I visited a company that supplies spraying drones to farm contractors under its own colours and repairs them in its branch workshops. They want a folding six-rotor crop sprayer from us, 2,000 a year.

It carries 16 L (16 kg) of pesticide or liquid fertiliser and sprays through six nozzles. Their contractors stock 110-015 fan nozzles with a 14 mm clamp socket and a port for 8 mm hose. Keep to those, and deliver at least 3 L/min in all. Each rotor must lift 147 N at full thrust. Loaded hover has to last 0.15 h at no more than 4.8 kW, on the pack they already charge: 44.4 V, 22 Ah, 178 x 230 x 84 mm, 6.1 kg.

Two people lift it into a van, so it may weigh 25 kg at most with the pack and an empty tank. Folded, it gets 1,300 x 1,300 mm of floor and 700 mm of height. One person opens and folds it in the field, without tools and with no loose parts to drop in the crop.

Landings are rough: reckon 3 g with a full tank. After work it's hosed down and put away wet.

The buyer specifies the autopilot, the satellite receiver, the obstacle sensors and a stabilised camera of about 200 g. Each needs a place, and the receiver needs to see the sky. The branches must be able to change a broken arm with hex keys.

The works cost should stay under €2,800 without pack, camera and sensors.

On our side it's the usual set-up of a drone maker: machining, sheet metal, printing, finishing and an assembly line in the house, and suppliers for castings, forgings, plastics, rubber, extrusions, pressings, composites, circuit boards and motors.

The designer's answer:

**What it has to lift and survive**

At the brief's limits the drone takes off at 25 + 16 = 41 kg, or 402 N. Six rotors at 147 N give 882 N, so there's a margin of 2.2 for gusts and steering. My own mass budget is 22 kg with the pack, 38 kg loaded.

Two load cases size the structure. One is full thrust at the end of an arm. The other is a 3 g landing with 41 kg: 41 x 9.81 x 3 / 4 = 302 N on each leg.

**Rotor size and the hover power**

A 762 mm propeller sweeps 0.456 m². At 38 kg a rotor lifts 62 N, and the ideal power is 62 x √(62 / (2 x 1.2 x 0.456)) = 0.47 kW, or 2.8 kW for six. The 4.8 kW limit then asks for 58% overall efficiency, which is realistic. Propellers of 660 mm would ask for 67%, which I don't count on.

Six equal circles stand as far from each other as from the centre. At 824 mm, about 60 mm remains between the discs.

**Folding into a van**

Arms that fold downward would swing the side arms' nozzles, which hang 298 mm under the arm axes, into the skids and the ground. So the arms fold sideways, 388 mm from the centre, through 116 degrees. Each lies along its neighbour's hinge and is caught by a clip there.

A rigid propeller turned along its folded arm would still reach 785 mm from the centre, 1.57 m across the drone. So the blades fold too, and lie back along the tube.

**A hinge without play**

Full thrust bends the hinge with 147 N x 0.436 m = 64 N m. If the upright pin carried that between lugs 35 mm apart, it would see 1.8 kN, and 0.1 mm of play would show as 1.3 mm at the rotor.

Instead, each hinge half ends in half a nose. A sleeve on an M43 x 3 thread wedges both noses together in a slender cone, and a lap keeps them from sliding on each other. The sleeve has 6 mm of travel left, worth 0.66 mm on the diameter, for wear and for nylon that swells when wet. It stays on the tube when undone.

Milled aluminium halves would be stiffer, but there are 24,000 a year. The cost aim decides for injection-moulded PA6-GF30, with slides for the sockets. Whether they bear the 64 N m without creeping or cracking has to be worked out and tested.

**Arms and body**

The inner tube is an eight-sided 6063-T6 extrusion, 40 mm across flats, so the hinge can't turn on it. Thickened strips under the screw rows give the threads depth. At the outer body screws, 130 mm from the centre, full thrust gives at most 102 N m and about 57 MPa.

The outer tube is carbon, 35 x 32 mm. Where it leaves the hinge it sees 54 N m / 1,268 mm³ = 43 MPa.

Carbon plates with tube clamps would make a cheap frame, but an open one. I take two ribbed mouldings in PA6-GF30, 340 mm across the arm sockets, with a sealed well for the distribution board between them. Each arm is held by four M4 screws and a coned cap. A PC-ABS canopy lets the satellite receiver see the sky.

**Drives**

| Axis | Needs | Has |
|---|---|---|
| Rotor, hover | 2.2 N m at 2,530 rpm | 3.5 N m continuous |
| Rotor, full thrust | about 5.3 N m at 3,900 rpm (estimate) | 7 N m peak; 4,440 rpm unloaded |
| Pump | 16 W of hydraulic power, 0.04 N m before losses | 0.12 N m |
| Gimbal | 65 g head 25 mm off balance, 0.016 N m | 0.06 N m |

The hover figures follow from full thrust: torque goes with thrust, speed with its root. The motor drives the propeller directly, since a reducer would add mass and wear. Thrust runs through a 6001 ball bearing, for which 147 N is little beside its static rating of 2.4 kN.

The pod is die-cast A380, because it holds the bearings and leads the heat out of stator and speed controller. Vanes under the bell pull air through the windings. Each blade pulls about 1.9 kN at full speed. A milled hub and a stamped strap take it from below and above, so the pivots aren't bent from one side only.

**Tank, pack and legs**

A tank above the body would drip on the electronics at every filling. It goes below, clamped to the four legs, so on landing the liquid's weight reaches the skids without passing through the body. The pack lies on top of the tank and slides in from behind.

The tank is blow-moulded HDPE with 2.6 mm walls. Two welded mouldings would need heavier tools and put a long seam in the chemical. Twenty closed HDPE bosses are spin-welded into the wall, so their steel inserts stay clear of the liquid.

Legs and skids are 20 x 17 mm carbon tube in moulded fittings. The legs splay by 19.5 degrees, and the landing case bends them with 43 N m at the seat: 114 MPa.

**Hoses and leads**

Liquid runs from the sump through strainer and flow meter to a bought diaphragm pump, then up the front legs and along four arms. Two arms carry one nozzle each and two carry a pair. Six 015 tips pass 6 x 0.57 = 3.4 L/min at 2.8 bar.

The motor leads lie in waves inside the arm tubes. Folding takes 30 mm of the 50 mm that these waves hold. The pack's lead passes an anti-spark plug on a rear leg, which is also the isolator.

**Assembly and repair**

The body halves are closed first, with the root caps run on loosely, then the board and the legs go on. Arms arrive complete with their pods, are pushed in, screwed and plugged. Tank, stalks, sensors, canopy, pack and propellers follow.

To change an arm, a branch takes out the pack, takes off the canopy and the avionics plate, unplugs the arm's leads and hose, undoes four screws and loosens the root cap. The propeller has to move over to the new arm, and so has the spray stalk on four arms, and the camera or the antenna on two. The screws are all hex socket.

**Check against the brief**

- 16 L, six nozzles of the stocked type: met. The tank should hold about 19 L to the brim (estimate).
- Pesticide and fertiliser: missed. The outlet's elbow has a brass stud, which ammonia in fertiliser attacks, so it has to be stainless steel. The seals are to be tested in both liquids.
- 3 L/min: the tips pass 3.4; the pump's flow at 2.8 bar is to be tested.
- 147 N a rotor: to be tested. It exceeds the motor's continuous rating, and 6 x 5.3 N m x 408 rad/s / 44.4 V = 292 A before losses exceeds the plug's 250 A. So full thrust is for bursts under 10 s, and the flight controller ends them by itself, since an overheated plug could bring the drone down. After 8 s in all, within any minute, above an average of 95 N a rotor, it holds the six to that average for a minute. A motor then needs 5.3 x 95 / 147 = 3.4 N m, and all six draw 292 x (95 / 147)^1.5 = 152 A before losses, within the plug's continuous rating, while 6 x 95 = 570 N still carries the drone's 402 N. Nothing measures the main current, so the controller goes by the throttle that it sends. The buyer specifies the autopilot, so it's still open whether that one can be set to do this, and the drone can't be released without it. The 3.4 N m is too near the motor's 3.5 to rest on an estimate, so the torque has to be measured and the 95 N lowered to suit. Whether a minute cools the plug and motors enough is to be tested. The buyer also has to say whether the pack's fuse and protection board pass the 292 A and losses.
- 0.15 h at 4.8 kW: that takes 720 of the pack's 977 Wh, but the power is missed. I estimate 108 A in hover at 38 kg, which is just 4.8 kW, and the mass is above that so far.
- 25 kg: likely, but not shown yet. A first sum of the pieces gives 23.8 kg against my budget of 22 kg, to be confirmed on the scales. The excess would raise hover power by about 7%, past 4.8 kW, so mass has to come out: at least 23.8 - 22 = 1.8 kg, first from the pods and inner tubes, which are there six times. How much these can spare at full thrust has to be worked out, and the hover power measured afterwards, since my estimate leaves nothing in hand even at 22 kg. The model that follows doesn't have the lighter pieces yet, and can't be released without them.
- Folded size: met, about 1,120 x 1,130 mm over guards and nozzles, 591 mm high.
- Folding by one person, no tools or loose parts: no tools and no loose parts, met. Each arm needs its clockwise neighbour most of the way in, so they're swung round in stages; whether one person manages that easily is to be tested.
- 3 g landing: not shown. With one skid down first, the legs see 2 x 114 = 228 MPa, and more at their pin holes, which has to be checked against the tube supplier's strength; the moulded fittings and the tank's welded bosses are to be tested.
- Hosing down and putting away wet: missed so far, since some steel parts lack protection against rust; the rest is to be tested. The body breathes through a membrane vent in its belly, rated IP66, since a mesh patch would stop splashes but no jet aimed at it. The jet of that rating, 100 L/min from a 12.5 mm nozzle, comes at 13.6 m/s and presses with 0.92 bar. That's 7 N on the 10 mm hole, or 0.03 MPa on the 236 mm² of glue round it, which is little. The membrane is backed with polyester fleece, since glue wouldn't hold on bare PTFE. Whether the barometer still follows the outside pressure through the membrane has to be tested, and so have the open motors, the outside plugs and the sensors. Against rust from wet storage, the alloy steel hinge pins and blade bolts need a coating and the 6001 bearings seals, neither of which is specified yet.
- Pack, autopilot, camera, sensors and receiver: met, each has its place.
- Arm change with hex keys: met.
- €2,800: not costed; suppliers' quotes are needed before release. Moulded hinges and body, cast pods, the blown tank and plain cut plates serve it.

design.py (build123d, millimetres) builds the pieces and their assembly, and ends with product, the parts list, where each made piece names the folder of its shop programs. Its other words: bodies: what moves as one, the first standing still; joins: how the copies of a body hold; joints: a tree, each at 0 in the pose drawn; stops: copies that meet at the end of a range; cables: drawn only; order: each copy with the way it comes from, and how far; show: about six seconds of the product at work; slings: cloth or cord fast to two bodies; carries: the load of its use; yearly: how many are made in a year; spec: the ratings, loads, sizes and flows of such a product; drives: what moves each axis; tools: tool points with their payload; balances: it walks, flies, swims or balances. Part 1 of 5:

FILE: design.py
"""Folding crop-spraying hexacopter: 16 L tank, six nozzles, 1,648 mm wheelbase. The nose points to -y."""
import contextlib
import functools
import math

from build123d import *


# ---- Layout. Arms count anticlockwise from +x. In an arm, x runs outward along the tube and z up from its axis.
ARMS = range(6)
ARM_STEP = 60
ARM_Z = 503
ROTOR_R = 824
FOLD_R = 388
DRAFT = 0.6  # of mouldings
CAST_DRAFT = 1.5  # of die castings
WALL_FILLET = 1.1  # half a wall, where moulded walls meet
GATE_RELIEF = 0.7  # room over the scar of a gate
M3_HOLE, M4_HOLE, M3_CLOSE, M4_CLOSE, M5_CLOSE = 3.4, 4.5, 3.2, 4.2, 5.1
TAPPING_PILOT, EDGE_BREAK, LEAD_IN = 2.3, 0.3, 0.4
RIDGE_TIP, RIDGE_FLANK, RIDGE_PLAY, GROOVE_TIP = 1, 30, 0.3, 1.6  # moulded threads and their caps
M3_INSERT, M4_INSERT = (4, 4), (5, 6)  # seat across, insert's length
GROMMET_GRIP, GROMMET_LIP = 0.06, 0.8  # a grommet is larger than its hole by this share; its lips stand so much further out
SPRING_PIN = (3, 10)  # ISO 8752; it places a tube in its fitting and keeps it there

# ---- Body and canopy
SOCKET_R, SOCKET_FLAT = 170, 32  # socket face from the centre, its half width
NOTCH = (134, 58)  # waist between a side arm and its neighbour
TOP_H, BELLY_H = 29, 42
BELLY_BEVEL = (19, 13)
BODY_WALL, BODY_WEB, BODY_RIB = 2.2, 2.5, 2.2
BODY_GAP, WELL_GASKET = 0.6, 0.8  # the halves bear on the arms and stand so far apart; the gasket between them, free
SIDE_RIBS_X, SIDE_RIBS_Y, END_RIBS_Y = (90, 116), (43, 81), (112, 138)
BODY_PEG = (5.1, 5)  # two of the top half stand in cored bosses of the other: across, long
PEG_FLOAT = 0.6  # the second boss is cored as a slot, so much longer each way along the line of the pegs
GATE_PAD = (4, 93)  # the sprue's post in the middle rib, clear of the belly's gasket and the avionics plate: across, from the centre
GRILLE_PITCH, GRILLE_RIBS = 11, 9
CHANNEL_RIBS = (76, 98, 142, 167)
CHANNEL_WALL = 3
WELL, WELL_WALL, WELL_NOTCH = 72, 2.6, 28  # hexagonal well for the distribution board
WELL_BOSS_R, WELL_BOSS_ANGLES = 85, (30, 150, 210, 330)
COLLAR_D, COLLAR_L = 47.2, 20
COLLAR_CONE, COLLAR_TAPER = 6, 9.5  # length and angle of its end, which the cap wedges onto the arm
COLLAR_RIDGE, COLLAR_PITCH, COLLAR_THREAD, COLLAR_TURNS, COLLAR_RELIEF = 1, 4, 1.5, 1.5, 8  # from the cap's mouth
ROOT_SCREWS_R, ROOT_SCREW_SEAT = (88, 130), 24  # they draw each half onto an arm, and end in its wall
WELL_LEADS = (7, 10.5)  # heights at which an arm's power and signal leads leave the well
ROOT_CAP_D, ROOT_CAP_L, ROOT_CAP_GAP, ROOT_CAP_FLUTES = 55, 20, 2, 30
ROOT_CAP_MOUTH = 1.2  # its chamfer reaches past the thread's root
SEAL_SHEET, SEAL_T = 2, 1.6  # floor of the canopy's seal: free, as fitted
SEAL_SIDES, SEAL_SLOT, SEAL_LIPS = (-1.1, 3.9), (0.25, 2.6), (3.5, 6)  # inward from the body's outline; heights of its outer and inner lip
CANOPY_Z = ARM_Z + TOP_H + SEAL_T
CANOPY_WALL, CANOPY_SKIRT, CANOPY_INSET = 2.5, 12, 0.4  # the skirt stands on the middle of the body's rim
CANOPY_BRIM = (30, 8)  # the brim's run and rise
CANOPY_COVE = 1.5  # inside, between skirt and brim
CANOPY_SCREW_R, CANOPY_SCREW_SEAT = 158, 15.5
CANOPY_SCREW_HOLE, SEALING_WASHER = 7.6, (6, 3, 1)
CANOPY_FLOAT = 0.4  # its screw holes are radial slots, so much longer each way, for it shrinks unlike the body
CANOPY_GATE = (9, 1.8)  # on the skirt, behind the seal's outer lip: wide, high
# Rows of the dome: y, crown height, then half width and height of the panel's edge, of the shoulder and of the flank's foot
CANOPY_ROWS = [(-172, 11, 54, 10, 60, 5, 92, -1), (-120, 37, 59, 34, 66, 27, 112, 8), (-60, 53, 62, 48, 70, 41, 128, 13), (0, 57, 63, 52, 71, 45, 132, 15)]
CANOPY_SPUR = [(60, 14, 46), (88, 20, 42), (140, 34, 19)]  # ridge toward each side arm: x, half width, height
BELLY_Z = ARM_Z - BELLY_H
COVER_T, COVER_POST, COVER_SPIGOT = 2, 8, 4  # belly cover
COVER_FOAM, COVER_GAP = 2, 1.3  # its gasket: free, as fitted
COVER_Z = BELLY_Z - COVER_GAP
BREATHER_AT, BREATHER_HOLE, BREATHER = (0, -45), 10, (20, 0.3)  # the port that gives the barometer the outside pressure; the patch over it: across, thick
MAIN_LEADS = [(-50.5, -16.5), (-39.5, -35.5)]  # plus and minus through the belly cover
MAIN_HOLE, MAIN_GROMMET = 8, 14  # in the board, in the cover
MAIN_D, ARM_LEAD_D, PHASE_D, FEED_D, SIGNAL_D, THIN_D = 10, 4.5, 4, 3, 2.5, 2  # leads; the first has 25 mm2, the next two 12 AWG
LOOM_HOLE, LOOM_GROMMET, LOOM_RING, TAIL_LEAD = (0, 56), 24, 8, (8, 14)
LOOM = {"vision": ARM_LEAD_D, "meter": SIGNAL_D, "radar": FEED_D, "landing": SIGNAL_D, "pump signal": SIGNAL_D, "pump": 4, "gimbal": FEED_D, "video": FEED_D, "antenna": SIGNAL_D,
        "compass": SIGNAL_D}  # the leads round that ring
BOARD_T, BOARD_HOLES = 2.4, [(x, y) for x in (-50, 50) for y in (-2, 30)]
BOARD_OUTLINE = [(-62, -33), (-14, -61), (14, -61), (62, -33), (62, 33), (45, 44), (-45, 44), (-62, 33)]
BOARD_Z = COVER_Z + COVER_POST
SOCKET_RING, SMALL_SOCKETS = 35, [(-14, 8), (0, 8), (14, 8)]  # XT90 for the arms; XT30 for power module, computer and pump
XT90, XT30, PLUG_H = (21, 10, 18, 11, 5.5), (10.2, 5.2, 10, 5, 1.8), 7  # width, depth, height, the pins' pitch and holes
PLUG_TOP, SMALL_PLUG_TOP = (BOARD_Z + BOARD_T + socket[2] + PLUG_H for socket in (XT90, XT30))
DECK_T, DECK_SIZE, DECK_SLOT = 2, (170, 176), (66, 16, 40)  # avionics plate; its slots' length, width and place
DECK_Z = ARM_Z + TOP_H

# ---- Arm. The hinge's x counts from its pin.
INNER_AF, INNER_WALL, INNER_FROM, INNER_TO, INNER_CORNER = 40, 1.5, 76, 366, 3
INNER_RIB = (6, 4)  # width, and wall there, under each row of screws
OUTER_D, OUTER_WALL, OUTER_FROM, OUTER_TO = 35, 1.5, 404, 768
TUBE_PLAY, INNER_PLAY = 0.2, 0.4  # of round tubes; of the extrusion in its hinge
HINGE_D, HINGE_BACK, HINGE_SHOULDER = 48, 70, 13
HINGE_SCREWS = (-60, -31)
HINGE_BUTTON, HINGE_SEAM = (13, 1.2), -66  # the round pad between the top screws; the groove round the socket's mouth
HINGE_GAP, SOCKET_GRIP = 0.3, 30  # a socket is parallel for this length, and drafted beyond it
NOSE_D, NOSE_TIP, NOSE_END = 46.6, 43.4, 42  # the two noses make a slender cone
LAP_DEPTH, LAP_FLANK, LAP_DRAFT = 3, (22, 19.9), 8  # they lap, so that they can't slide on each other: its flank's height at the pin and at the tip
SOCKET_D, SOCKET_END, CONE_D, CONE_END, SLEEVE_SPARE = 43, 64, 38.6, 70, 7.4
THREAD_PITCH, THREAD_FROM, THREAD_TO = 3, 50, 62  # M43 x 3, where sleeve and socket engage
TAKE_UP = 6  # how much further the sleeve can go up the cone: 0.66 on its diameter
SLEEVE_RING, SLEEVE_GROOVE = (34.5, 2), (38.3, 59.8, 2.65)  # an O-ring that brakes the sleeve on the tube; its groove: across, from, wide
SOCKET_PINS, SOCKET_PIN_TOP = (24, 36), 21.5  # the outer tube is bonded and pinned
SOCKET_PIN_L = 6  # these pins end at the tube's bore, for the leads of a folding arm slide along that side
FOLD_PIN, FOLD_ANGLE, FOLD_STOP = (0, -34), 116, 116.25  # where the clip holds a folded arm; where its pod meets the next hinge
LUG_IN, LUG_OUT, LUG_R = 14.3, 20.3, 8
LUG_POCKETS, LUG_POCKET_DEPTH = [[(-1.8, -17), (-7.5, -17), (-4, -27), (-1.8, -27.5)], [(-9.5, -17), (-17.8, -17), (-8.5, -31.5), (-6, -28)]], 2
KNUCKLE_D, KNUCKLE_H, BUSH_D, PIN_WASHER = 15, 14, 8, (10, 5.3, 1)
SLEEVE_FROM, SLEEVE_L, SLEEVE_D, SLEEVE_RIBS, SLEEVE_BAND, SLEEVE_TURNS = HINGE_SHOULDER + TAKE_UP, 64, 51.4, 20, 6, 16
CLIP_PIN, CLIP_REACH, CLIP_W, CLIP_STOWED = (-2, 33), 59, 14, 165
CLIP_LUG, CLIP_LIP = (16.2, 19.4), 55  # the outer lugs under its fork; its lips close round the tube to this angle
CLIP_FORK = (CLIP_LUG[1] + 0.1, CLIP_LUG[1] + 4.1)
CLIP_HOLDING = 90 + ARM_STEP - FOLD_ANGLE  # on its stop it stands square to the folded arm
HOSE_CLIP_R, HOSE_CLIP_W, HOSE_CLIP_T, HOSE_DROP, HOSE_SAG = (250, 605), 6, 1.8, 31, 40
HOSE_D, SUCTION_D, FITTING_REACH = 8, 10, 19
HOSE_BOW = 38  # the hose that the gimbal's hanger holds bows sideways past the fold's pin, and so has its length for folding
STRETCH = 0.8  # hose clips and skid feet are so much smaller than their tubes

# ---- Pod. Its x counts from the rotor's shaft.
POD_D, POD_DECK, POD_SKIRT, POD_WALL = 88, 4, -17.5, 2.2
NECK_X, NECK_W = OUTER_TO - ROTOR_R, 23
CRADLE_X, CRADLE_D = -94, 41
CLAMP_GAP, CLAMP_EAR, CLAMP_END = 0.5, 5.5, -47
CLAMP_SCREWS = [(x, y) for x in (-86, -77) for y in (-23.5, 23.5)]
CLAMP_W = 27.5
POD_KEY_X, POD_KEY_SEAT, POD_KEY_HOLE = -75, -22, 4.1  # the tip of an M4 screw in a hole of the tube sets the rotor upright and keeps the pod on
POD_LEAD_HOLE, PHASE_HOLE = (13, -7.5), (14, 30)  # across, and z or x
POD_LEADS = [(ARM_LEAD_D, (2.6, 1.6)), (ARM_LEAD_D, (-2.6, 1.6)), (SIGNAL_D, (0, -3.2))]  # in that first hole
PHASE_RING, PHASE_PLUG = 3, (11, -14, -23)  # the three contacts; the plug's nose: across, from, to
POST_D, POST_TOP, POST_BOTTOM, POST_BORE = 36, 31, 1, 24
BEARING = (12, 17.1, 28, 8)  # 6001: bore, inner ring, outside, width
BEARING_SEAT, SLIDING_SEAT = BEARING[2] - 0.02, BEARING[2] + 0.01  # N7 below, which takes the thrust; H7 above
WAVE_WASHER = (27.6, 23, 0.3, 1.4)  # under the upper bearing: outside, inside, sheet, height at 40 N (3.4 free)
SPACER_D, SPACER_BORE = 15.5, 12.1
STATOR_D, STATOR_FROM, STATOR_H, STATOR_SLOTS, MAGNETS = 81, 9, 20, 36, 40
RING_D, RING_BORE, RING_FROM, RING_TO = 88, 85, 8, 33
BELL_TOP, BELL_PLATE, BELL_PAD, BELL_SPIGOT, BELL_BEVEL = 39, 36.6, 33.5, 30, 1.5
FAN_VANES, FAN_VANE_T, FAN_OUTLET = 12, 1.6, 20  # vanes under the bell's top, and the degrees of rim that are open between two
SHAFT_HEAD, SHAFT_END, SHAFT_FIT, SHAFT_TAP = (16, 2), 1.3, 0.03, 11
HUB_T, HUB_POST, HUB_BOLTS_R, BLADE_R = 5, 11.5, 12, 34
HUB_WAIST, HUB_END, HUB_FILLET = 16.5, 9, 2
HUB_BOLT_ANGLES = (45, 135, 225, 315)
STRAP_T, WASHER_T, ROOT_T, ROOT_D = 2.5, 0.5, 8.5, 20
PIVOT_D, PIVOT_PLAY, PIVOT_SINK, PIVOT_BORE, PIVOT_HEAD, BLADE_BOLT_D = 10, 0.03, 3.5, 6.2, (13, 1.25), 6  # the steel sleeve that a blade turns on
DISC_SPRING, DISC_FITTED = (20, 10.2, 0.5, 1.15), 0.75  # DIN 2093 C: outside, inside, sheet, free height; at 230 N
PIVOT_L = PIVOT_SINK + ROOT_T + 2 * WASHER_T + STRAP_T + DISC_FITTED
STRAP_W, STRAP_SLOT, STRAP_SLOT_X = 20, (20, 7), 13
BLADE_BUSH = (12, 8)  # outside, length
BLADE_FOLD = (152.5, 134.5)  # a blade folds so far forward and back, until it meets the strap or the hub
THRUST_WASHER = (15, 5.3, 1.2)
# Blade, 30 inch; a pair lifts 150 N at 3,900 rpm and takes 5.3 N m. Rows: distance from the pivot, y of the leading and trailing edge, their heights, thickness
BLADE_ROWS = [(4, 8, -8, 0, 0, 4.4), (18, 10.5, -14.5, 1, -2.2, 4.7), (35, 13.5, -25, 2.8, -6, 4.9), (56, 16.5, -38, 4.4, -11.4, 4.8), (80, 19, -47, 5, -16.2, 4.4),
              (125, 19, -45, 4.2, -13.6, 4.2), (180, 17, -38, 2.2, -9.8, 3.8), (240, 15, -31, 0.4, -8, 3.2), (295, 12, -24, -1.4, -7, 2.6), (331, 8, -19, -2.8, -6.6, 2), (347, 0, -16, -4, -6.2, 1.4)]
BLADE_CAMBER, BLADE_CAMBER_FROM = 0.05, 80  # of the chord; it grows from the root to that distance
BLADE_RIB_Y, BLADE_RIB_X = (3.4, 7.2), (20, 48)  # two ribs stiffen the neck: their sides; where they start to fall, and run out
BLADE_EDGE = 0.8
ROTOR_ANGLES = (132, 0, 66, 134, 20, 74)
BLADE_SET = [(4, -3), (0, -1), (4, 0), (-3, 3), (6, -1), (-1, 2)]  # each blade as it stands from straight
GASKET_SHEET, GASKET_T = 1, 0.8  # free, as fitted
TRAY_TOP = POD_SKIRT - GASKET_T
TRAY_FLANGE, TRAY_FLOOR, TRAY_R, TRAY_BACK = 2.5, -36, 40.5, -27
TRAY_SCREW_R, TRAY_SCREW_ANGLES = 39, (52, 122, 238, 308)
TRAY_TAP, CLAMP_TAP, FLOOR_TAP = 8, 10, 5.8  # depths of the M3 threads
STALK_TURN, STALK_BOLTS_R = -16, 16
GUARD_SCREWS = [(29, -12), (29, 12)]
GUARD_R, GUARD_TOP, GUARD_T, GUARD_SPAN, GUARD_POSTS = (53.5, 58), 26, 4, 68, (-64, -21, 21, 64)
LENS_X, LENS_W, LENS_H, LAMP_HOLE = (-54, -30), 28, 11, 5

# ---- Landing gear. A leg's z runs up the tube from the skid's axis, its x outboard.
SKID_X, SKID_Z, SKID_END = 273, 15, 294
LEG_Y, LEG_SPLAY, LEG_D, LEG_WALL, FITTING_D = 62, 19.5, 20, 1.5, 26
LEG_SIN, LEG_COS = math.sin(math.radians(LEG_SPLAY)), math.cos(math.radians(LEG_SPLAY))
LEG_RISE = (BELLY_Z - SKID_Z) / LEG_COS  # along the leg to the body's underside
SEAT_X = SKID_X - LEG_RISE * LEG_SIN
SEAT_T, SEAT_L, SEAT_STOP, SEAT_EARS = 4, 50, 18, (-43, -28)
SEAT_SCREWS = [(x, y) for x in SIDE_RIBS_X for y in SIDE_RIBS_Y]
SLIT, EAR_X, EAR_T = 1.4, 16.5, 5  # the collars are drawn as tightened; slack, they stand 0.2 wider
SEAT_PIN, SEAT_FILLET = -35, 1.5
TEE_L, TEE_H, TEE_GAP, TEE_SEAT, TEE_EARS = 38, 44, 0.3, 3, [(15.5, 15.5), (15.5, 38)]
FOOT_D, FOOT_L, FOOT_END = 2 * SKID_Z, 70, 5
TANK_CLAMP_AT, PLUG_CLAMP_AT = 243, 404
RISER_CLIP_AT, RISER_CLIP_TURN, LEG_EYE = 405, 47, 19  # the clip that holds a hose to each front leg; its eye from the leg's axis
LEAD_CLIPS = [[(380, 90)], [(380, -90)], [], [(350, -90), (200, -90)]]  # those for the leads on each leg: place, turn
LEG_CLAMP_L, LEG_CLAMP_EARS, PAD_X, PAD_T, PAD_SCREW_Y = 30, (-8, 8), -19, 4, 18

# ---- Tank, blown with its parting on the middle plane
TANK_WALL, TANK_ROUND = 2.6, 22
TANK_TOP, TANK_BOTTOM, SUMP_Z = 299, 160, 106
INSERT_FLANGE, BOSS_FLANGE_D, BOSS_D, BOSS_L = 2, 16, 11.5, 12  # the closed bosses that hold the tank's inserts
TANK_INSERT, INSERT_ANCHOR, INSERT_TAP = (6, 10), (7.6, 3), 9  # across and long; the anchor is a collar at its closed end
TANK_SEAT = -PAD_X + INSERT_FLANGE  # from a leg's axis to the floor of its groove
CHIN = ((0, -290, 254), (0, -1, -1))
# Facets of the left half: a point and the outward normal
TANK_FACETS = [((0, 0, TANK_TOP), (0, 0, 1)), ((0, 0, TANK_BOTTOM), (0, 0, -1)), ((180, 0, 200), (1, 0, 0)), ((158, 0, TANK_TOP), (LEG_COS, 0, LEG_SIN)),
               ((180, 0, 196), (3, 0, -5)), ((180, -130, 230), (4, -3, 0)), ((150, -126, TANK_TOP), (5, -4, 9)), ((140, -180, 186), (5, -4, -8)),
               ((0, -284, 270), (0, -1, 0)), CHIN, ((0, 196, 230), (0, 1, 0)), ((180, 98, 230), (1, 1, 0)), ((0, 168, TANK_TOP), (0, 1, 1))]
SHOULDER_FACETS = [((0, -105, 313), (0, 0, 1)), ((0, 0, 240), (0, 0, -1)), ((150, 0, 313), (LEG_COS, 0, LEG_SIN)), ((0, -88, 313), (0, 5, 1)), ((150, -108, 313), (4, -7, 3))]
FILLER_AT, FILLER_LEAN = (0, -247, 306), 10
NOSE_FACETS = [(FILLER_AT, (0, -math.tan(math.radians(FILLER_LEAN)), 1)), ((0, -100, 310), (0, 0, 1)), ((0, -110, 300), (0, 1, 0)), ((66, -247, 303), (10, -3, 4)), ((34, -313, 290), (10, -9, 0)),
               ((0, -314, 290), (0, -10, -2)), ((0, -294, 252), (0, -2, -3)), ((0, 0, 236), (0, 0, -1))]
SUMP_BACK = ((0, -50, SUMP_Z), (0, 3, -5))
SUMP_FACETS = [((0, 0, SUMP_Z), (0, 0, -1)), ((0, 0, 200), (0, 0, 1)), ((46, 0, SUMP_Z), (4, 0, -5)), ((124, 0, 180), (1, 0, 0)), ((0, -140, SUMP_Z), (0, -10, -9)),
               SUMP_BACK, ((46, -128, SUMP_Z), (6, -5, -9)), ((0, 50, 180), (0, 1, 0))]
GROOVE_W, GROOVE_ROUND = 54, 4
SCOOP_Z, SCOOP_DEPTH, SCOOP_RADII = 238, 5, (160, 30)  # hollow in the chin over the vision unit; its radii across and upward
NECK_D, NECK_H = 97, 29
RIDGE_H = 1.5  # of the threads of both necks
NECK_PITCH, NECK_THREAD, NECK_TURNS, CAP_RELIEF = 5, 11, 2, 22.5
CAP_D, CAP_FROM, CAP_WALL, CAP_LOBES = 118, 8, 3, 12
CAP_GASKET_T, CAP_SQUEEZE = 1.6, 0.4  # as fitted, and what it has given
CAP_GASKET, CAP_LAND = (101, 87), 0.7  # it sits tight behind the cap's thread, on a raised land
CAP_LEDGE = 0.3  # the thread's relief stops so far short of that land, clear of the grooving bar
CAP_TOP = NECK_H + CAP_GASKET_T + CAP_WALL
TETHER_SNAP, TETHER_LOOP = 0.5, 12  # how far its ring catches under the thread; its rise over the cap, for undoing it
TETHER_W, TETHER_T, TETHER_FOOT, TETHER_SCREWS = 16, 2, CAP_FROM - 1, [(x, -CAP_D / 2 - 5) for x in (-9, 9)]
OUTLET_Y, OUTLET_D, OUTLET_END, OUTLET_TURN = -99, 33, 90, 35
OUTLET_PITCH, OUTLET_THREAD, OUTLET_TURNS, OUTLET_RELIEF = 4.5, 95, 1.5, 96.5
OUTLET_CAP_D, OUTLET_CAP_TOP, OUTLET_FLOOR, OUTLET_BORE, PORT_CORE = 43, 104, 4, 28, 11.8
PLATE_T, PLATE_SIZE, PLATE_Y = 2, (216, 246), 41
PLATE_SCREWS = [(x, y) for x in (-99, 99) for y in (-40, 122)]
PLATE_Z = TANK_TOP + INSERT_FLANGE
BATTERY, BELT_Y, BELT_W, BELT_T, BELT_SLOT = (178, 230, 84), (-5, 87), 25, 1.2, 4
VENT_SLOT, VENT_X, VENT_PITCH, VENT_COUNT, VENT_ANGLE = (62, 6), 42, 17, 10, 30
PUMP_PLATE_T = 4
PUMP_PLATE_Z = TANK_BOTTOM - INSERT_FLANGE - PUMP_PLATE_T
PUMP_PLATE_SCREWS = [(x, y) for x in (-52, 52) for y in (92, 164)]
PUMP_SCREWS = [(x, y) for x in (-31, 31) for y in (118, 160)]
PUMP_AXIS_Z, PUMP_PORT_Y, PUMP_REACH, PUMP_STOP = PUMP_PLATE_Z - 28, 76, 38, 22
RADAR_AT, RADAR_SCREWS, LANDING_AT = (106, 186), (-34, 34), (-82, 128)
METER_AT, METER_TOP, METER_STOP, METER_REACH, METER_EARS = (70, -4, 106), 11, 7, 27, [(-17, 17), (17, 17)]
BRACKET_T, BRACKET_LEG, BRACKET_X, BRACKET_SCREWS, BRACKET_SCREW_AT = 3, 23, (11, 48), (18, 36), 15
VISION_W, VISION_Y, VISION_Z = 90, (-307, -229), (148, 172)
HOOD_W, HOOD_TOP, HOOD_WALL = 94, 216, 2.2
HOOD_SCREWS_X, HOOD_SCREWS_Z, VISION_SCREWS = (-18, 18), 196, [(-20, -292), (20, -292)]

# ---- The outlet's push-in elbow
PUSH_IN_ELBOW_TUBE = 10  # tube outside diameter
PUSH_IN_ELBOW_D = 13.16  # thread diameter, major
PUSH_IN_ELBOW_PITCH = 1.337  # thread pitch
PUSH_IN_ELBOW_LT = 7  # thread length
PUSH_IN_ELBOW_HEX = 16  # width across flats
PUSH_IN_ELBOW_HEX_H = 5.5  # height of the hexagon
PUSH_IN_ELBOW_BODY = 18  # body diameter
PUSH_IN_ELBOW_AXIS_H = 16.5  # height of the tube's axis over the seat
PUSH_IN_ELBOW_REACH = 27  # from the thread's axis to the collar's end
PUSH_IN_ELBOW_COLLAR = 3  # height of the release collar over the body
PUSH_IN_ELBOW_INSERT = 21  # depth that the tube goes in, from the collar's end
PUSH_IN_ELBOW_ORIFICE = 7.0  # narrowest bore

# ---- Spray stalks, from the pod's underside
MOUNT_T, MOUNT_L, MOUNT_D, MOUNT_SCREW, MOUNT_SEAT = 4, 44, 21, -24, 10
STALK_D, STALK_WALL, STALK_FROM, STALK_TO, STALK_HOSE_BEND = 14, 2, -12, -165, -62
STALK_SLOT, UNION_SLOPE = (26, 9, STALK_HOSE_BEND + 2), 36  # the hose's way in: length, width, place
Y_SPAN, Y_FORK, Y_END, Y_SPIGOT, Y_WALL = 146, -158, -172, 14, 2.2
Y_END_DEPTH, Y_LUG = 14, (-15, -101)  # the lug's eye: x, z
NOZZLE_SOCKET, NOZZLE_VALVE, NOZZLE_CAP, NOZZLE_TIP = 14, -29, -52, -76
NOZZLE_COLLET, NOZZLE_SEAL, NOZZLE_STOP = -16.5, -23, -29  # the push-in port under its socket: grip, O-ring, the hose's end
SINGLE_ARMS, Y_ARMS, SINGLE_AIM = (4, 5), (0, 3), 105  # like the pairs, the fans stand 15 degrees off square to the track, and so miss each other

# ---- Gimbal and antenna, under the hinges of two arms
GIMBAL_ARM, ANTENNA_ARM = 5, 0
HANGER_T, HANGER_W, HANGER_DROP, HANGER_X = 2, 50, 57, (-74, -12)
HANGER_LIP, HANGER_EYE, DRIVER_HOLE = HINGE_SCREWS[1] + 7, HOSE_D + 4, 8
GIMBAL_X, GIMBAL_SCREWS, GIMBAL_AIM, GIMBAL_DROP = -43, 17, -22, 110
MAST_SLOPE, MAST_L = 25, 176
MAIN_PLUG = (20, 40, 14)  # thick, wide, between its leads


# ======================================================================== features that the pieces share

def polar(r, angle):
    return r * math.cos(math.radians(angle)), r * math.sin(math.radians(angle))


def rise(run, angle=DRAFT):
    return run * math.tan(math.radians(angle))


def outline(points, plane=Plane.XY, r=0):
    with BuildSketch(plane) as sketch:
        Polygon(*points, align=None)
        if r:
            fillet(sketch.vertices(), r)
    return sketch.sketch


def both_sides(half):
    """A closed outline from its half with a positive first coordinate."""
    return [*half, *((-u, v) for u, v in reversed(half) if u)]


def inset(points, by):
    """An anticlockwise outline with each side moved inward."""
    moved = []
    for a, b, c in zip([points[-1], *points], points, [*points[1:], points[0]]):
        m, n = (Vector(p[1] - q[1], q[0] - p[0]).normalized() for p, q in ((a, b), (b, c)))
        corner = Vector(*b) + (m + n) * (by / (1 + m.dot(n)))
        moved.append((corner.X, corner.Y))
    return moved


def regular(across, sides, turn):
    return [polar(across / 2 / math.cos(math.pi / sides), turn + 360 / sides * k) for k in range(sides)]


def rod(d, start, end, d_end=None, mode=Mode.ADD):
    """A round bar, cone or hole between two points."""
    run = Vector(end) - Vector(start)
    plane = Plane(start, z_dir=run)
    add(Solid.make_cone(d / 2, d_end / 2, run.length, plane) if d_end else Solid.make_cylinder(d / 2, run.length, plane), mode=mode)


def bore(d, start, end, d_end=None):
    rod(d, start, end, d_end, Mode.SUBTRACT)


def boss(d, at, foot, tip, draft=DRAFT, mode=Mode.ADD):
    """A drafted upright post, d across at its tip."""
    rod(d + 2 * rise(abs(tip - foot), draft), (*at, foot), (*at, tip), d, mode)


def drafted(sketch, amount, angle=DRAFT, both=False, mode=Mode.ADD):
    """An extrusion that narrows from its sketch by a draft angle, or widens by a negative one."""
    prisms = []
    for face in sketch.faces():
        for run in (amount, -amount) if both else (amount,):
            way = face.normal_at() * run
            prism = Solid.extrude(face, way)
            sides = [side for side in prism.faces() if abs(side.normal_at().dot(way.normalized())) < 0.5]
            prisms.append(prism.draft(sides, Plane(face.center(), z_dir=way), angle))
    add(prisms, mode=mode)


def coil(root, tip, depth, pitch, start, turns):
    """A right-hand trapezoidal ridge on a cylinder of radius root, from the height start on +y; tip: its width at that depth."""
    foot = tip / 2 + rise(depth + 0.2, RIDGE_FLANK)
    section = outline([(root - 0.2, -foot), (root + depth, -tip / 2), (root + depth, tip / 2), (root - 0.2, foot)], Plane.XZ)
    half = Solid.sweep(section.face(), Wire(Edge.make_helix(pitch, pitch / 2, root)), is_frenet=True)
    return [Pos(0, 0, start + k * pitch / 2) * Rot(0, 0, 90 + 180 * k) * half for k in range(round(2 * turns))]


def cap_groove(neck, depth, pitch, start, turns, toward):
    """The groove for a neck's ridge; screwed home, it bears on the flank that faces away from the neck's end."""
    slack = (GROOVE_TIP - RIDGE_TIP) / 2 + rise(RIDGE_PLAY, RIDGE_FLANK) - 0.02
    return coil(neck / 2 + RIDGE_PLAY, GROOVE_TIP, depth, pitch, start + toward * slack, turns)


def block(x, y, z, r=0, mode=Mode.ADD):
    corners = [(x[0], y[0]), (x[1], y[0]), (x[1], y[1]), (x[0], y[1])]
    extrude(outline(corners, Plane.XY.offset(min(z)), r), amount=abs(z[1] - z[0]), mode=mode)


def turned(profile, mode=Mode.ADD):
    """A (radius, z) profile, revolved about z."""
    revolve(outline(profile, Plane.XZ), Axis.Z, mode=mode)


def octagon(across, start, end, corner=0, mode=Mode.ADD):
    """An eight-sided bar along x with a flat on top."""
    extrude(outline(regular(across, 8, 22.5), Plane.YZ.offset(start), corner), amount=end - start, mode=mode)


def stepped(rows, mode=Mode.ADD):
    """A ruled body through (z, outline) or (z, outline, corner radius) rows."""
    loft([outline(points, Plane.XY.offset(z), *r) for z, points, *r in rows], ruled=True, mode=mode)


def rectangle(x, y):
    return [(x[0], y[0]), (x[1], y[0]), (x[1], y[1]), (x[0], y[1])]


def inside_corners(part):
    """The edges at which two faces meet in a hollow angle."""
    def sharp(edge):
        normals = [face.normal_at(edge @ 0.5) for face in part.faces() if any(edge.is_same(side) for side in face.edges())]
        return len(normals) == 2 and normals[0].get_angle(normals[1]) > 15

    return [edge for edge in part.edges() if sharp(edge) and edge.is_interior]


def ring(outside, inside, height):
    with BuildPart() as part:
        turned([(inside / 2, 0), (outside / 2, 0), (outside / 2, height), (inside / 2, height)])
    return part.part


def aim(at, up):
    """The place of a screw or bush whose z axis points along up."""
    return Plane(at, z_dir=up).location


UP, DOWN = (0, 0, 1), (0, 0, -1)


# ======================================================================== body

ROOT_CAP = aim((SOCKET_R + ROOT_CAP_GAP, 0, 0), (1, 0, 0))
WELL_BOSSES = [polar(WELL_BOSS_R, angle) for angle in WELL_BOSS_ANGLES]


def body_outline():
    quarter = [(SOCKET_R, SOCKET_FLAT), NOTCH, *(tuple(Vector(SOCKET_R, t).rotate(Axis.Z, ARM_STEP))[:2] for t in (-SOCKET_FLAT, SOCKET_FLAT))]
    half = [*quarter, *((-x, y) for x, y in reversed(quarter))]
    return [*half, *((-x, -y) for x, y in half)]


def mirrored(points):
    return [(i * x, j * y) for x, y in points for i in (1, -1) for j in (1, -1)]


def channel_section(grow=0.0, foot=0.0):
    """The half octagon that bears on three flats of an arm tube; its upright sides stand clear, and lean in for draft."""
    flat = INNER_AF / 2 + grow
    edge = flat * math.tan(math.pi / 8)
    return both_sides([(flat + 0.22, foot), (flat + 0.1, edge - 0.1), (edge, flat)])


def channel():
    """The room for an arm tube. Its corners are rounded less than the tube's, and a round relief lets the tube's square end reach its stop."""
    def length(grow, amount):
        with BuildSketch(Plane.YZ.offset(INNER_FROM)) as section:
            Polygon(*channel_section(grow, foot=-1), align=None)
            fillet(vertices().filter_by_position(Axis.Y, 0, INNER_AF), INNER_CORNER - 1 + grow)
        return extrude(section.sketch, amount=amount)

    with BuildPart() as room:
        length(WALL_FILLET, 3 * WALL_FILLET)
        fillet([edge for edge in room.faces().filter_by(Axis.X).edges() if edge.center().Z > 0], WALL_FILLET - 0.1)
        length(0, SOCKET_R)
    return room.part


def insert_boss_d(insert):
    return insert[0] + 4.4


def insert_seats(places, height, insert):
    """In bosses through the whole depth of a body half, which are cored out from the joint face."""
    with Locations(*places):
        boss(insert[0] - 0.4, (0, 0), 0, height - insert[1] - 4, mode=Mode.SUBTRACT)
        bore(insert[0], (0, 0, height), (0, 0, height - insert[1] - 2))


def rounded(pockets):
    """Pockets that are open above, with a fillet in every corner and round their floors."""
    return [room.fillet(WALL_FILLET, room.edges() - room.faces().sort_by(Axis.Z)[-1].edges()) for room in pockets.solids()]


def body_cells(height, belly):
    """The pockets between the ribs and bosses of a body half."""
    with BuildSketch(Plane.XY.offset(BODY_WEB)) as quarter:
        Polygon(*inset(body_outline(), BODY_WALL + rise(2 * height)), align=None)
        with Locations((BODY_RIB / 2, 0)):
            Rectangle(SOCKET_R, SOCKET_R, align=Align.MIN, mode=Mode.INTERSECT)
        Polygon(*regular(2 * (WELL + WELL_WALL), 6, 30), align=None, mode=Mode.SUBTRACT)
        for k in range(2):
            Rectangle(4 * SOCKET_R, INNER_AF + 2 * CHANNEL_WALL, rotation=ARM_STEP * k, mode=Mode.SUBTRACT)
        with Locations((SIDE_RIBS_X[0], 65)):
            Rectangle(BODY_RIB, 100, mode=Mode.SUBTRACT)
        with Locations((SIDE_RIBS_X[1], SIDE_RIBS_Y[1] / 2)):
            Rectangle(BODY_RIB, SIDE_RIBS_Y[1], mode=Mode.SUBTRACT)
        with Locations(*((115, y) for y in SIDE_RIBS_Y)):
            Rectangle(100, BODY_RIB, mode=Mode.SUBTRACT)
        with Locations(*((0, y) for y in END_RIBS_Y)):
            Rectangle(130, BODY_RIB, mode=Mode.SUBTRACT)
        with Locations((0, GATE_PAD[1])):
            Circle(GATE_PAD[0] / 2 + rise(height), mode=Mode.SUBTRACT)
        with Locations(WELL_BOSSES[0]):
            Circle(insert_boss_d(M3_INSERT) / 2 + rise(height), mode=Mode.SUBTRACT)
        if belly:
            with Locations(*SEAT_SCREWS):
                Circle(insert_boss_d(M4_INSERT) / 2 + rise(height - BODY_WEB), mode=Mode.SUBTRACT)
            with Locations((0, END_RIBS_Y[1] + 15)), GridLocations(GRILLE_PITCH, 0, GRILLE_RIBS, 1):
                Rectangle(BODY_RIB + 0.8, 30, mode=Mode.SUBTRACT)
    with BuildPart() as cells:
        drafted(quarter.sketch, height, -DRAFT)
    half = [room for cell in rounded(cells.part) for room in (cell, cell.mirror(Plane.YZ))]
    return [Rot(0, 0, turn) * room for turn in (0, 180) for room in half]


def channel_pockets(height, belly):
    """The pockets over an arm's channel, between its cross ribs."""
    half = INNER_AF / 2 + CHANNEL_WALL - 2.6
    with BuildPart() as plain:
        for start, end in zip(CHANNEL_RIBS, CHANNEL_RIBS[1:]):
            drafted(outline(rectangle((start + BODY_RIB / 2, end - BODY_RIB / 2), (-half, half)), Plane.XY.offset(10)), height, -DRAFT)
        extrude(outline(channel_section(CHANNEL_WALL), Plane.YZ), amount=SOCKET_R, mode=Mode.SUBTRACT)
    with BuildPart() as pockets:
        add(rounded(plain.part))
        for x in ROOT_SCREWS_R:
            boss(10, (x, 0), 10, ROOT_SCREW_SEAT, mode=Mode.SUBTRACT)
        if not belly:
            boss(8, (CANOPY_SCREW_R, 0), 10, height + 1, mode=Mode.SUBTRACT)
            fillet(pockets.edges(Select.NEW).sort_by(Axis.Z)[0], WALL_FILLET)
    return pockets.part


def body_half(height, belly):
    """A ribbed tray, z up from the arms' axes."""
    rim, cone, (peg, long), (peg_x, peg_y) = body_outline(), SOCKET_R + COLLAR_L - COLLAR_CONE, BODY_PEG, SEAT_SCREWS[-1]
    cells, pockets, tube_way = body_cells(height, belly), channel_pockets(height, belly), channel()
    with BuildSketch() as well:
        Polygon(*regular(2 * WELL, 6, 30), align=None)
        with Locations(*WELL_BOSSES):
            Circle(insert_boss_d(M3_INSERT) / 2 + rise(height), mode=Mode.SUBTRACT)
        fillet(well.vertices(), WALL_FILLET)
    with BuildPart() as half:
        drafted(outline(rim), height)
        if belly:
            run, drop = BELLY_BEVEL
            for angle, face in [*((ARM_STEP * k, SOCKET_R) for k in ARMS), (90, rim[3][1]), (270, rim[3][1])]:
                bevel = [(face - run, height), (face + run, height - 2 * drop), (face + run, height + 1), (face - run, height + 1)]
                extrude(Rot(0, 0, angle) * outline(bevel, Plane.XZ), amount=70, both=True, mode=Mode.SUBTRACT)
        drafted(well.sketch, height, -DRAFT, mode=Mode.SUBTRACT)
        with PolarLocations(0, len(ARMS)):
            rod(COLLAR_D, (SOCKET_R - 1, 0, 0), (cone, 0, 0))
            rod(COLLAR_D, (cone, 0, 0), (cone + COLLAR_CONE, 0, 0), COLLAR_D - 2 * rise(COLLAR_CONE, COLLAR_TAPER))
            add(tube_way, mode=Mode.SUBTRACT)
            bore(WELL_NOTCH, (WELL - 2, 0, 0), (INNER_FROM + 1, 0, 0))
            for x in ROOT_SCREWS_R:
                bore(M4_HOLE, (x, 0, 0), (x, 0, ROOT_SCREW_SEAT))
            if not belly:
                bore(M3_INSERT[0], (CANOPY_SCREW_R, 0, height), (CANOPY_SCREW_R, 0, height - M3_INSERT[1] - 0.5))
                bore(M3_HOLE, (CANOPY_SCREW_R, 0, height), (CANOPY_SCREW_R, 0, height - CANOPY_SCREW_HOLE))
        split(bisect_by=Plane.XY, keep=Keep.TOP)
        ridges = [Rot(180 * belly, 0, 0) * ROOT_CAP * ridge for ridge in coil(COLLAR_D / 2, RIDGE_TIP, COLLAR_RIDGE, COLLAR_PITCH, COLLAR_THREAD, COLLAR_TURNS)]
        with PolarLocations(0, len(ARMS)):  # this half's share of each collar's thread
            add([ridge for ridge in ridges if ridge.center().Z > 0])
        insert_seats(WELL_BOSSES, height, M3_INSERT)
        if belly:
            insert_seats(mirrored(SEAT_SCREWS), height, M4_INSERT)
            with BuildSketch() as slot, Locations((-peg_x, peg_y)):
                SlotCenterToCenter(2 * PEG_FLOAT, peg + 0.3, rotation=-math.degrees(math.atan2(peg_y, peg_x)))
            drafted(slot.sketch, long + 1, mode=Mode.SUBTRACT)
        split(bisect_by=Plane.XY.offset(BODY_GAP / 2), keep=Keep.TOP)
        if not belly:
            with Locations((peg_x, peg_y), (-peg_x, -peg_y)):
                boss(peg, (0, 0), 1, 1 - long)
                rod(peg, (0, 0, 1 - long), (0, 0, -long), peg - 1)
            bore(6, (TAIL_LEAD[0], END_RIBS_Y[1] + 10, TAIL_LEAD[1]), (TAIL_LEAD[0], SOCKET_R, TAIL_LEAD[1]))  # for the tail lamp's lead
        add([*cells, *(Rot(0, 0, ARM_STEP * k) * pockets for k in ARMS)], mode=Mode.SUBTRACT)
    return half.part


def make_body_top():
    return body_half(TOP_H, belly=False)


def make_body_bottom():
    return body_half(BELLY_H, belly=True)


def make_root_cap(machined=True):
    """Screws over the two halves of a collar until its cone wedges them onto the arm; the gap to the body is its take-up."""
    inside, cone = COLLAR_D / 2 + RIDGE_PLAY, COLLAR_L - COLLAR_CONE - ROOT_CAP_GAP
    narrow = COLLAR_D / 2 - rise(ROOT_CAP_L - 0.6 - cone, COLLAR_TAPER)
    with BuildPart() as cap:
        turned([(inside, ROOT_CAP_MOUTH), (inside + ROOT_CAP_MOUTH, 0), (ROOT_CAP_D / 2, 0), (ROOT_CAP_D / 2 - 0.3, ROOT_CAP_L - 2), (ROOT_CAP_D / 2 - 2.3, ROOT_CAP_L),
                (narrow + 0.6, ROOT_CAP_L), (narrow, ROOT_CAP_L - 0.6), (COLLAR_D / 2, cone), (inside, cone)])
        with PolarLocations(ROOT_CAP_D / 2 + 0.7, ROOT_CAP_FLUTES):
            boss(2.8, (0, 0), 2, ROOT_CAP_L, draft=-1, mode=Mode.SUBTRACT)
        if machined:
            add(cap_groove(COLLAR_D, COLLAR_RIDGE, COLLAR_PITCH, COLLAR_THREAD - COLLAR_PITCH, COLLAR_TURNS + 1.5, 1), mode=Mode.SUBTRACT)
            bore(2 * (inside + COLLAR_RIDGE + 0.1), (0, 0, COLLAR_RELIEF), (0, 0, cone))
    return cap.part


def make_well_gasket():
    """A self-adhesive strip between the body's halves, round a corner of the well from one arm's grommet to the next."""
    near, far = WELL + 0.2, INNER_FROM + 3
    half = [(near, rise(near, ARM_STEP / 2)), (near, WELL_NOTCH / 2), (INNER_FROM - 0.2, WELL_NOTCH / 2), (INNER_FROM - 0.2, 22), (far, 25), (far, rise(far, ARM_STEP / 2))]
    other = [tuple(Vector(x, -y).rotate(Axis.Z, ARM_STEP))[:2] for x, y in half[-2:0:-1]]
    with BuildPart() as gasket:
        extrude(outline(half + other), amount=WELL_GASKET)
    return gasket.part


def canopy_form(wall):
    """The canopy's outside, or with a wall the room under it; z up from the skirt's edge."""
    rim, (run, climb) = inset(body_outline(), wall + CANOPY_INSET), CANOPY_BRIM
    rows = [*CANOPY_ROWS, *((-y, *rest) for y, *rest in CANOPY_ROWS[-2::-1])]
    sink, inside = 1.08 * wall, wall == CANOPY_WALL
    with BuildPart() as spur:
        loft([outline(both_sides([(w + 26, z - 22 - sink), (w, z - sink)]), Plane.YZ.offset(x)) for x, w, z in CANOPY_SPUR], ruled=True)
        if inside:  # along its ridges and round its end
            floor = spur.faces().filter_by(lambda face: face.normal_at().Z < -0.5).edges()
            fillet([edge for edge in spur.edges() - floor if edge.center().X > CANOPY_SPUR[0][0] + 1 and abs(edge.center().X - CANOPY_SPUR[1][0]) > 1], wall / 2)
    with BuildPart() as dome:
        sections = []
        for y, crown, a, za, b, zb, c, zc in rows:
            half = [(c, -12), (c, zc - sink), (b, zb - sink), (a, za - sink)]
            with BuildSketch(Plane.XZ.offset(-y)) as section:
                with BuildLine():
                    Polyline(*((-u, v) for u, v in reversed(half)), *half)
                    ThreePointArc(half[-1], (0, crown - sink), (-a, za - sink))
                make_face()
            sections.append(section.sketch)
        loft(sections)
        add([spur.part, spur.part.mirror(Plane.YZ)])
        stepped([(-wall, rim), (70, inset(rim, rise(70, 2)))], Mode.INTERSECT)
        if inside:  # where the panel meets the skirt, fore and aft
            fillet([edge for edge in dome.edges() if abs(edge.center().X) < 1 and abs(edge.center().Y) > -CANOPY_ROWS[1][0] and edge.center().Z > 0], wall / 2)
    with BuildPart() as form:
        top = inset(rim, rise(CANOPY_SKIRT, 2) - 0.3)
        stepped([(-wall, inset(rim, -0.3)), (CANOPY_SKIRT - 0.8 * wall, top), (CANOPY_SKIRT + climb - wall, inset(top, run))])
        if inside:
            fillet(form.edges().filter_by_position(Axis.Z, 0, CANOPY_SKIRT + climb / 2), CANOPY_COVE)
        add(dome.part)
    return form.part


def make_canopy():
    with BuildPart() as slot:
        with BuildSketch(Plane.XY.offset(CANOPY_SCREW_SEAT)) as mouth:
            SlotCenterToCenter(2 * CANOPY_FLOAT, M3_HOLE)
        drafted(mouth.sketch, -CANOPY_SCREW_SEAT - SEAL_T, -DRAFT)
    with BuildPart() as canopy:
        add(canopy_form(0))
        add(canopy_form(CANOPY_WALL), mode=Mode.SUBTRACT)
        with PolarLocations(CANOPY_SCREW_R, len(ARMS)):
            boss(7.4, (0, 0), CANOPY_SCREW_SEAT, -SEAL_T, draft=1.5)
            boss(SEALING_WASHER[0] + 0.4 + 2 * CANOPY_FLOAT, (0, 0), CANOPY_SCREW_SEAT + 10, CANOPY_SCREW_SEAT, draft=3, mode=Mode.SUBTRACT)
            add(slot.part, mode=Mode.SUBTRACT)
    return canopy.part


def make_canopy_seal():
    """A channel that grips the canopy's skirt and comes off with it; its floor is squeezed on the body's rim."""
    (outer, inner), (slot_out, slot_in) = ([inset(body_outline(), by) for by in sides] for sides in (SEAL_SIDES, SEAL_SLOT))
    with BuildPart() as seal:
        extrude(outline(outer), amount=SEAL_LIPS[0])
        extrude(outline(slot_out, Plane.XY.offset(SEAL_SHEET)), amount=SEAL_LIPS[0], mode=Mode.SUBTRACT)
        extrude(outline(slot_in), amount=SEAL_LIPS[1])
        extrude(outline(inner), amount=SEAL_LIPS[1], mode=Mode.SUBTRACT)
        skirt, half = SOCKET_R - SEAL_SLOT[0], CANOPY_GATE[0] / 2 + 2
        with PolarLocations(0, 2):  # room for the scar of the canopy's gate, either way round
            add(Solid.make_box(GATE_RELIEF, 2 * half, SEAL_LIPS[0], Plane((skirt, -half, SEAL_T))), mode=Mode.SUBTRACT)
    return seal.part


def cover_plan():
    with BuildSketch() as plan:
        Polygon(*regular(2 * (WELL + 3), 6, 30), align=None)
        with Locations(*WELL_BOSSES):
            Circle(5.5)
            Circle(M3_HOLE / 2, mode=Mode.SUBTRACT)
    return plan.sketch


def make_belly_gasket():
    with BuildPart() as gasket:
        extrude(cover_plan(), amount=COVER_FOAM)
        extrude(outline(regular(2 * WELL, 6, 30), r=15), amount=COVER_FOAM, mode=Mode.SUBTRACT)
    return gasket.part

def make_belly_cover():
    with BuildPart() as cover:
        extrude(cover_plan(), amount=-COVER_T)
        stepped([(0, regular(2 * WELL, 6, 30), 15), (COVER_SPIGOT, regular(2 * WELL - 0.6, 6, 30), 15)])
        stepped([(0, regular(2 * WELL - 3.8, 6, 30), 13.1), (COVER_SPIGOT, regular(2 * WELL - 3.4, 6, 30), 13.6)], Mode.SUBTRACT)
        for at in BOARD_HOLES:
            boss(7.4, at, 0, COVER_POST, draft=1)
            bore(M3_INSERT[0], (*at, COVER_POST), (*at, 0.5))
        for d, at in [*((MAIN_GROMMET, at) for at in MAIN_LEADS), (LOOM_GROMMET, LOOM_HOLE), (BREATHER_HOLE, BREATHER_AT)]:
            bore(d, (*at, -COVER_T), (*at, 0))
    return cover.part


def make_breather():
    """A self-adhesive membrane that lets air through and keeps water jets out, drawn without its pores"""
    across, thick = BREATHER
    with BuildPart() as patch:
        rod(across, (0, 0, 0), (0, 0, thick))
    return patch.part


def make_distribution_board():
    with BuildPart() as board:
        with BuildSketch():
            Polygon(*BOARD_OUTLINE, align=None)
            with Locations(*BOARD_HOLES):
                Circle(M3_CLOSE / 2, mode=Mode.SUBTRACT)
            with Locations(*MAIN_LEADS):
                Circle(MAIN_HOLE / 2, mode=Mode.SUBTRACT)
            with PolarLocations(SOCKET_RING, len(ARMS)), GridLocations(0, XT90[3], 1, 2):
                Circle(XT90[4] / 2, mode=Mode.SUBTRACT)
            with Locations(*SMALL_SOCKETS), GridLocations(XT30[3], 0, 2, 1):
                Circle(XT30[4] / 2, mode=Mode.SUBTRACT)
        extrude(amount=BOARD_T)
    return board.part


def make_avionics_plate():
    length, width, y = DECK_SLOT
    with BuildPart() as plate:
        with BuildSketch():
            Polygon(*both_sides([(DECK_SIZE[0] / 2 - 30, -DECK_SIZE[1] / 2), (DECK_SIZE[0] / 2, -55), (DECK_SIZE[0] / 2, 55), (DECK_SIZE[0] / 2 - 30, DECK_SIZE[1] / 2)]), align=None)
            fillet(vertices(), 8)
            with Locations((0, y), (0, -y)):
                SlotOverall(length, width, mode=Mode.SUBTRACT)
            with Locations(*WELL_BOSSES):
                Circle(M3_HOLE / 2, mode=Mode.SUBTRACT)
        extrude(amount=DECK_T)
    return plate.part


# ======================================================================== arm

def inner_section():
    with BuildSketch() as section:
        add(outline(regular(INNER_AF, 8, 22.5), r=INNER_CORNER))
        add(outline(regular(INNER_AF - 2 * INNER_WALL, 8, 22.5), r=INNER_CORNER - INNER_WALL), mode=Mode.SUBTRACT)
        with PolarLocations(INNER_AF / 2 - INNER_RIB[1] / 2, 4):
            RectangleRounded(*INNER_RIB[::-1], 1)
    return section.sketch


def make_inner_tube():
    with BuildPart() as tube:
        extrude(Plane.YZ.offset(INNER_FROM) * inner_section(), amount=INNER_TO - INNER_FROM)
        for x in ROOT_SCREWS_R:  # tapped M4
            bore(4, (x, 0, -INNER_AF), (x, 0, INNER_AF))
        for x in HINGE_SCREWS:  # tapped M3
            bore(3, (FOLD_R + x, 0, -INNER_AF), (FOLD_R + x, 0, INNER_AF))
            bore(3, (FOLD_R + x, -INNER_AF, 0), (FOLD_R + x, INNER_AF, 0))
    return tube.part


def lug(pin, radius, root, low, high):
    """A flat ear round an upright pin that thins toward its tip for draft; root: where it leaves the barrel."""
    side, reach = math.copysign(1, pin[1]), abs(pin[1])
    with BuildPart() as ear:
        with BuildSketch(Plane.XY.offset(low - 1)):
            with Locations(pin):
                Circle(radius)
            Polygon((root[0], side * 8), (root[1], side * 8), (min(root[1], pin[0] + 0.95 * radius), pin[1] + side * 0.3 * radius), (pin[0] - 0.8 * radius, pin[1] + side * 0.6 * radius), align=None)
        extrude(amount=high - low + 2)
        grow, shrink = rise(reach, 0.52), rise(12, 0.52)
        wedge = [(0, low - grow), (side * (reach + 12), low + shrink), (side * (reach + 12), high - shrink), (0, high + grow)]
        extrude(outline(wedge, Plane.YZ), amount=60, both=True, mode=Mode.INTERSECT)
    return ear.part


def inner_hinge_socket():
    """The room for the inner tube, and the cone beyond its stop."""
    stop, across = INNER_TO - FOLD_R, INNER_AF + INNER_PLAY
    with BuildPart() as room:
        octagon(across, stop - SOCKET_GRIP, stop, 3)
        wide = across + 2 * rise(HINGE_BACK + stop - SOCKET_GRIP)
        mouth = [(stop - SOCKET_GRIP, across), (1 - HINGE_BACK, wide), (-HINGE_BACK, wide + 2 * LEAD_IN), (-HINGE_BACK - 20, wide + 2)]
        loft([outline(regular(size, 8, 22.5), Plane.YZ.offset(x), 3) for x, size in mouth], ruled=True)
        rod(INNER_AF, (stop, 0, 0), (HINGE_SHOULDER + 2.5, 0, 0), INNER_AF - 0.8)
    return room.part


def nose_lap(grow=0.0):
    """The wedge by which the inner nose reaches into the outer one, along the whole split."""
    sections = []
    for x, flank in zip((0, NOSE_END + HINGE_GAP), LAP_FLANK):
        deep, top = LAP_DEPTH + 5 * grow, flank + grow
        low = top - rise(deep, LAP_DRAFT)
        sections.append(outline([(0, -top), (0, top), (-deep, low), (-deep, -low)], Plane.YZ.offset(x)))
    with BuildPart() as wedge:
        loft(sections, ruled=True)
    return wedge.part


def make_inner_hinge():
    (button, proud), middle = HINGE_BUTTON, sum(HINGE_SCREWS) / 2
    with BuildPart() as lips:
        add(nose_lap())
        block((0, HINGE_D), (-HINGE_D, 0), (-OUTER_D / 2 - TUBE_PLAY, OUTER_D / 2 + TUBE_PLAY), mode=Mode.SUBTRACT)
        split(bisect_by=Plane.YZ.offset(NOSE_END), keep=Keep.BOTTOM)
    with BuildPart() as rest:  # the clip's stop
        loft([outline(rectangle((8.8 + lean, HINGE_SHOULDER - 0.1 - lean), (lean - 12, 12 - lean)), Plane.XZ.offset(-y)) for y, lean in ((19, 0), (37, 0.3))], ruled=True)
        split(bisect_by=Plane(CLIP_PIN, z_dir=polar(1, CLIP_HOLDING - 90)).offset(CLIP_W / 2), keep=Keep.TOP)
    with BuildPart() as hinge:
        rod(HINGE_D, (-HINGE_BACK, 0, 0), (HINGE_SHOULDER, 0, 0))
        revolve(outline([(HINGE_SEAM, HINGE_D / 2 - 0.5), (HINGE_SEAM + 1.2, HINGE_D / 2 + 0.5), (HINGE_SEAM - 1.2, HINGE_D / 2 + 0.5)]), Axis.X, mode=Mode.SUBTRACT)
        rod(NOSE_D, (HINGE_SHOULDER, 0, 0), (NOSE_END, 0, 0), NOSE_TIP)
        block((0, NOSE_END), (-HINGE_D, 0), (-HINGE_D, HINGE_D), mode=Mode.SUBTRACT)
        add([lips.part, rest.part])
        for side in (1, -1):
            add(lug(FOLD_PIN, LUG_R, (-26, 0), *sorted((side * LUG_IN, side * LUG_OUT))))
            for pocket in LUG_POCKETS:
                drafted(outline(pocket[::-side], Plane.XY.offset(side * (LUG_OUT - LUG_POCKET_DEPTH))), side * 4, -3, mode=Mode.SUBTRACT)
            for span in (CLIP_LUG, (4, 7)):
                add(lug(CLIP_PIN, 6.5, (-15, 10), *sorted(side * z for z in span)))
        extrude(outline([(CLIP_PIN[0] - 1.5, 10), (CLIP_PIN[0] + 1.5, 10), (CLIP_PIN[0] + 1.2, 29.5), (CLIP_PIN[0] - 1.2, 29.5)]), amount=CLIP_LUG[0] + 1.6, both=True)
        boss(button, (middle, 0), 21, HINGE_D / 2 + proud, 3)
        for x in HINGE_SCREWS:
            for y, z in ((1, 0), (-1, 0), (0, 1), (0, -1)):
                rod(8.5, (x, 21 * y, 21 * z), (x, HINGE_D / 2 * y, HINGE_D / 2 * z))
                bore(M3_HOLE, (x, 0, 0), (x, HINGE_D * y, HINGE_D * z))
        add(inner_hinge_socket(), mode=Mode.SUBTRACT)
        bore(OUTER_D + TUBE_PLAY, (0, 0, 0), (NOSE_END, 0, 0))
        bore(M5_CLOSE, (*FOLD_PIN, -HINGE_D), (*FOLD_PIN, HINGE_D))
        bore(M4_CLOSE, (*CLIP_PIN, -HINGE_D), (*CLIP_PIN, HINGE_D))
    return hinge.part


def make_outer_hinge(machined=True):
    stop = OUTER_FROM - FOLD_R
    with BuildPart() as hinge:
        profile = [(HINGE_GAP, 0), (HINGE_GAP, HINGE_D / 2), (HINGE_SHOULDER - 0.6, HINGE_D / 2), (HINGE_SHOULDER, NOSE_D / 2), (NOSE_END, NOSE_TIP / 2),
                   (NOSE_END + 0.2, SOCKET_D / 2), (SOCKET_END, SOCKET_D / 2), (SOCKET_END + 1.2, (SOCKET_D - THREAD_PITCH) / 2 - 0.2), (CONE_END, CONE_D / 2), (CONE_END, 0)]
        revolve(outline(profile), Axis.X)
        block((0, NOSE_END + HINGE_GAP), (0, HINGE_D), (-HINGE_D, HINGE_D), mode=Mode.SUBTRACT)
        add(nose_lap(0.03), mode=Mode.SUBTRACT)
        for tip in (KNUCKLE_H, -KNUCKLE_H):
            boss(KNUCKLE_D, FOLD_PIN, 0, tip)
        for web in ([(1.6, -28), (4.8, -29.5), (4.8, -17), (1.6, -17)], [(5, -32.5), (7.2, -35.5), (12.2, -24), (12.2, -17), (8.8, -17), (8.8, -23.5)]):  # from knuckle to barrel
            drafted(outline(web), KNUCKLE_H - 1.5, both=True)
        bore(INNER_AF - 0.4, (0, 0, 0), (stop - 2, 0, 0), INNER_AF - 1)
        bore(OUTER_D - 2 * OUTER_WALL, (0, 0, 0), (stop, 0, 0))
        bore(OUTER_D + TUBE_PLAY, (stop, 0, 0), (CONE_END, 0, 0))
        bore(OUTER_D + TUBE_PLAY, (CONE_END - LEAD_IN, 0, 0), (CONE_END, 0, 0), OUTER_D + TUBE_PLAY + 2 * LEAD_IN)
        for side in (1, -1):
            bore(BUSH_D if machined else BUSH_D - 0.9, (*FOLD_PIN, 0), (*FOLD_PIN, side * KNUCKLE_H), None if machined else BUSH_D - 0.5)
        for x in SOCKET_PINS if machined else ():
            bore(SPRING_PIN[0], (x, 0, 0), (x, -HINGE_D, 0))
    return hinge.part


def sleeve_cone():
    """The sleeve's bore, as (radius, z) from its mouth to its thread."""
    nose, taper = NOSE_END - SLEEVE_FROM, (NOSE_D - NOSE_TIP) / 2 / (NOSE_END - HINGE_SHOULDER)
    mouth = NOSE_TIP / 2 + taper * (nose - 0.6)
    return [(mouth + 0.6, 0), (mouth, 0.6), (NOSE_TIP / 2, nose), (SOCKET_D / 2 + 0.1, THREAD_FROM - SLEEVE_FROM - 0.2)]
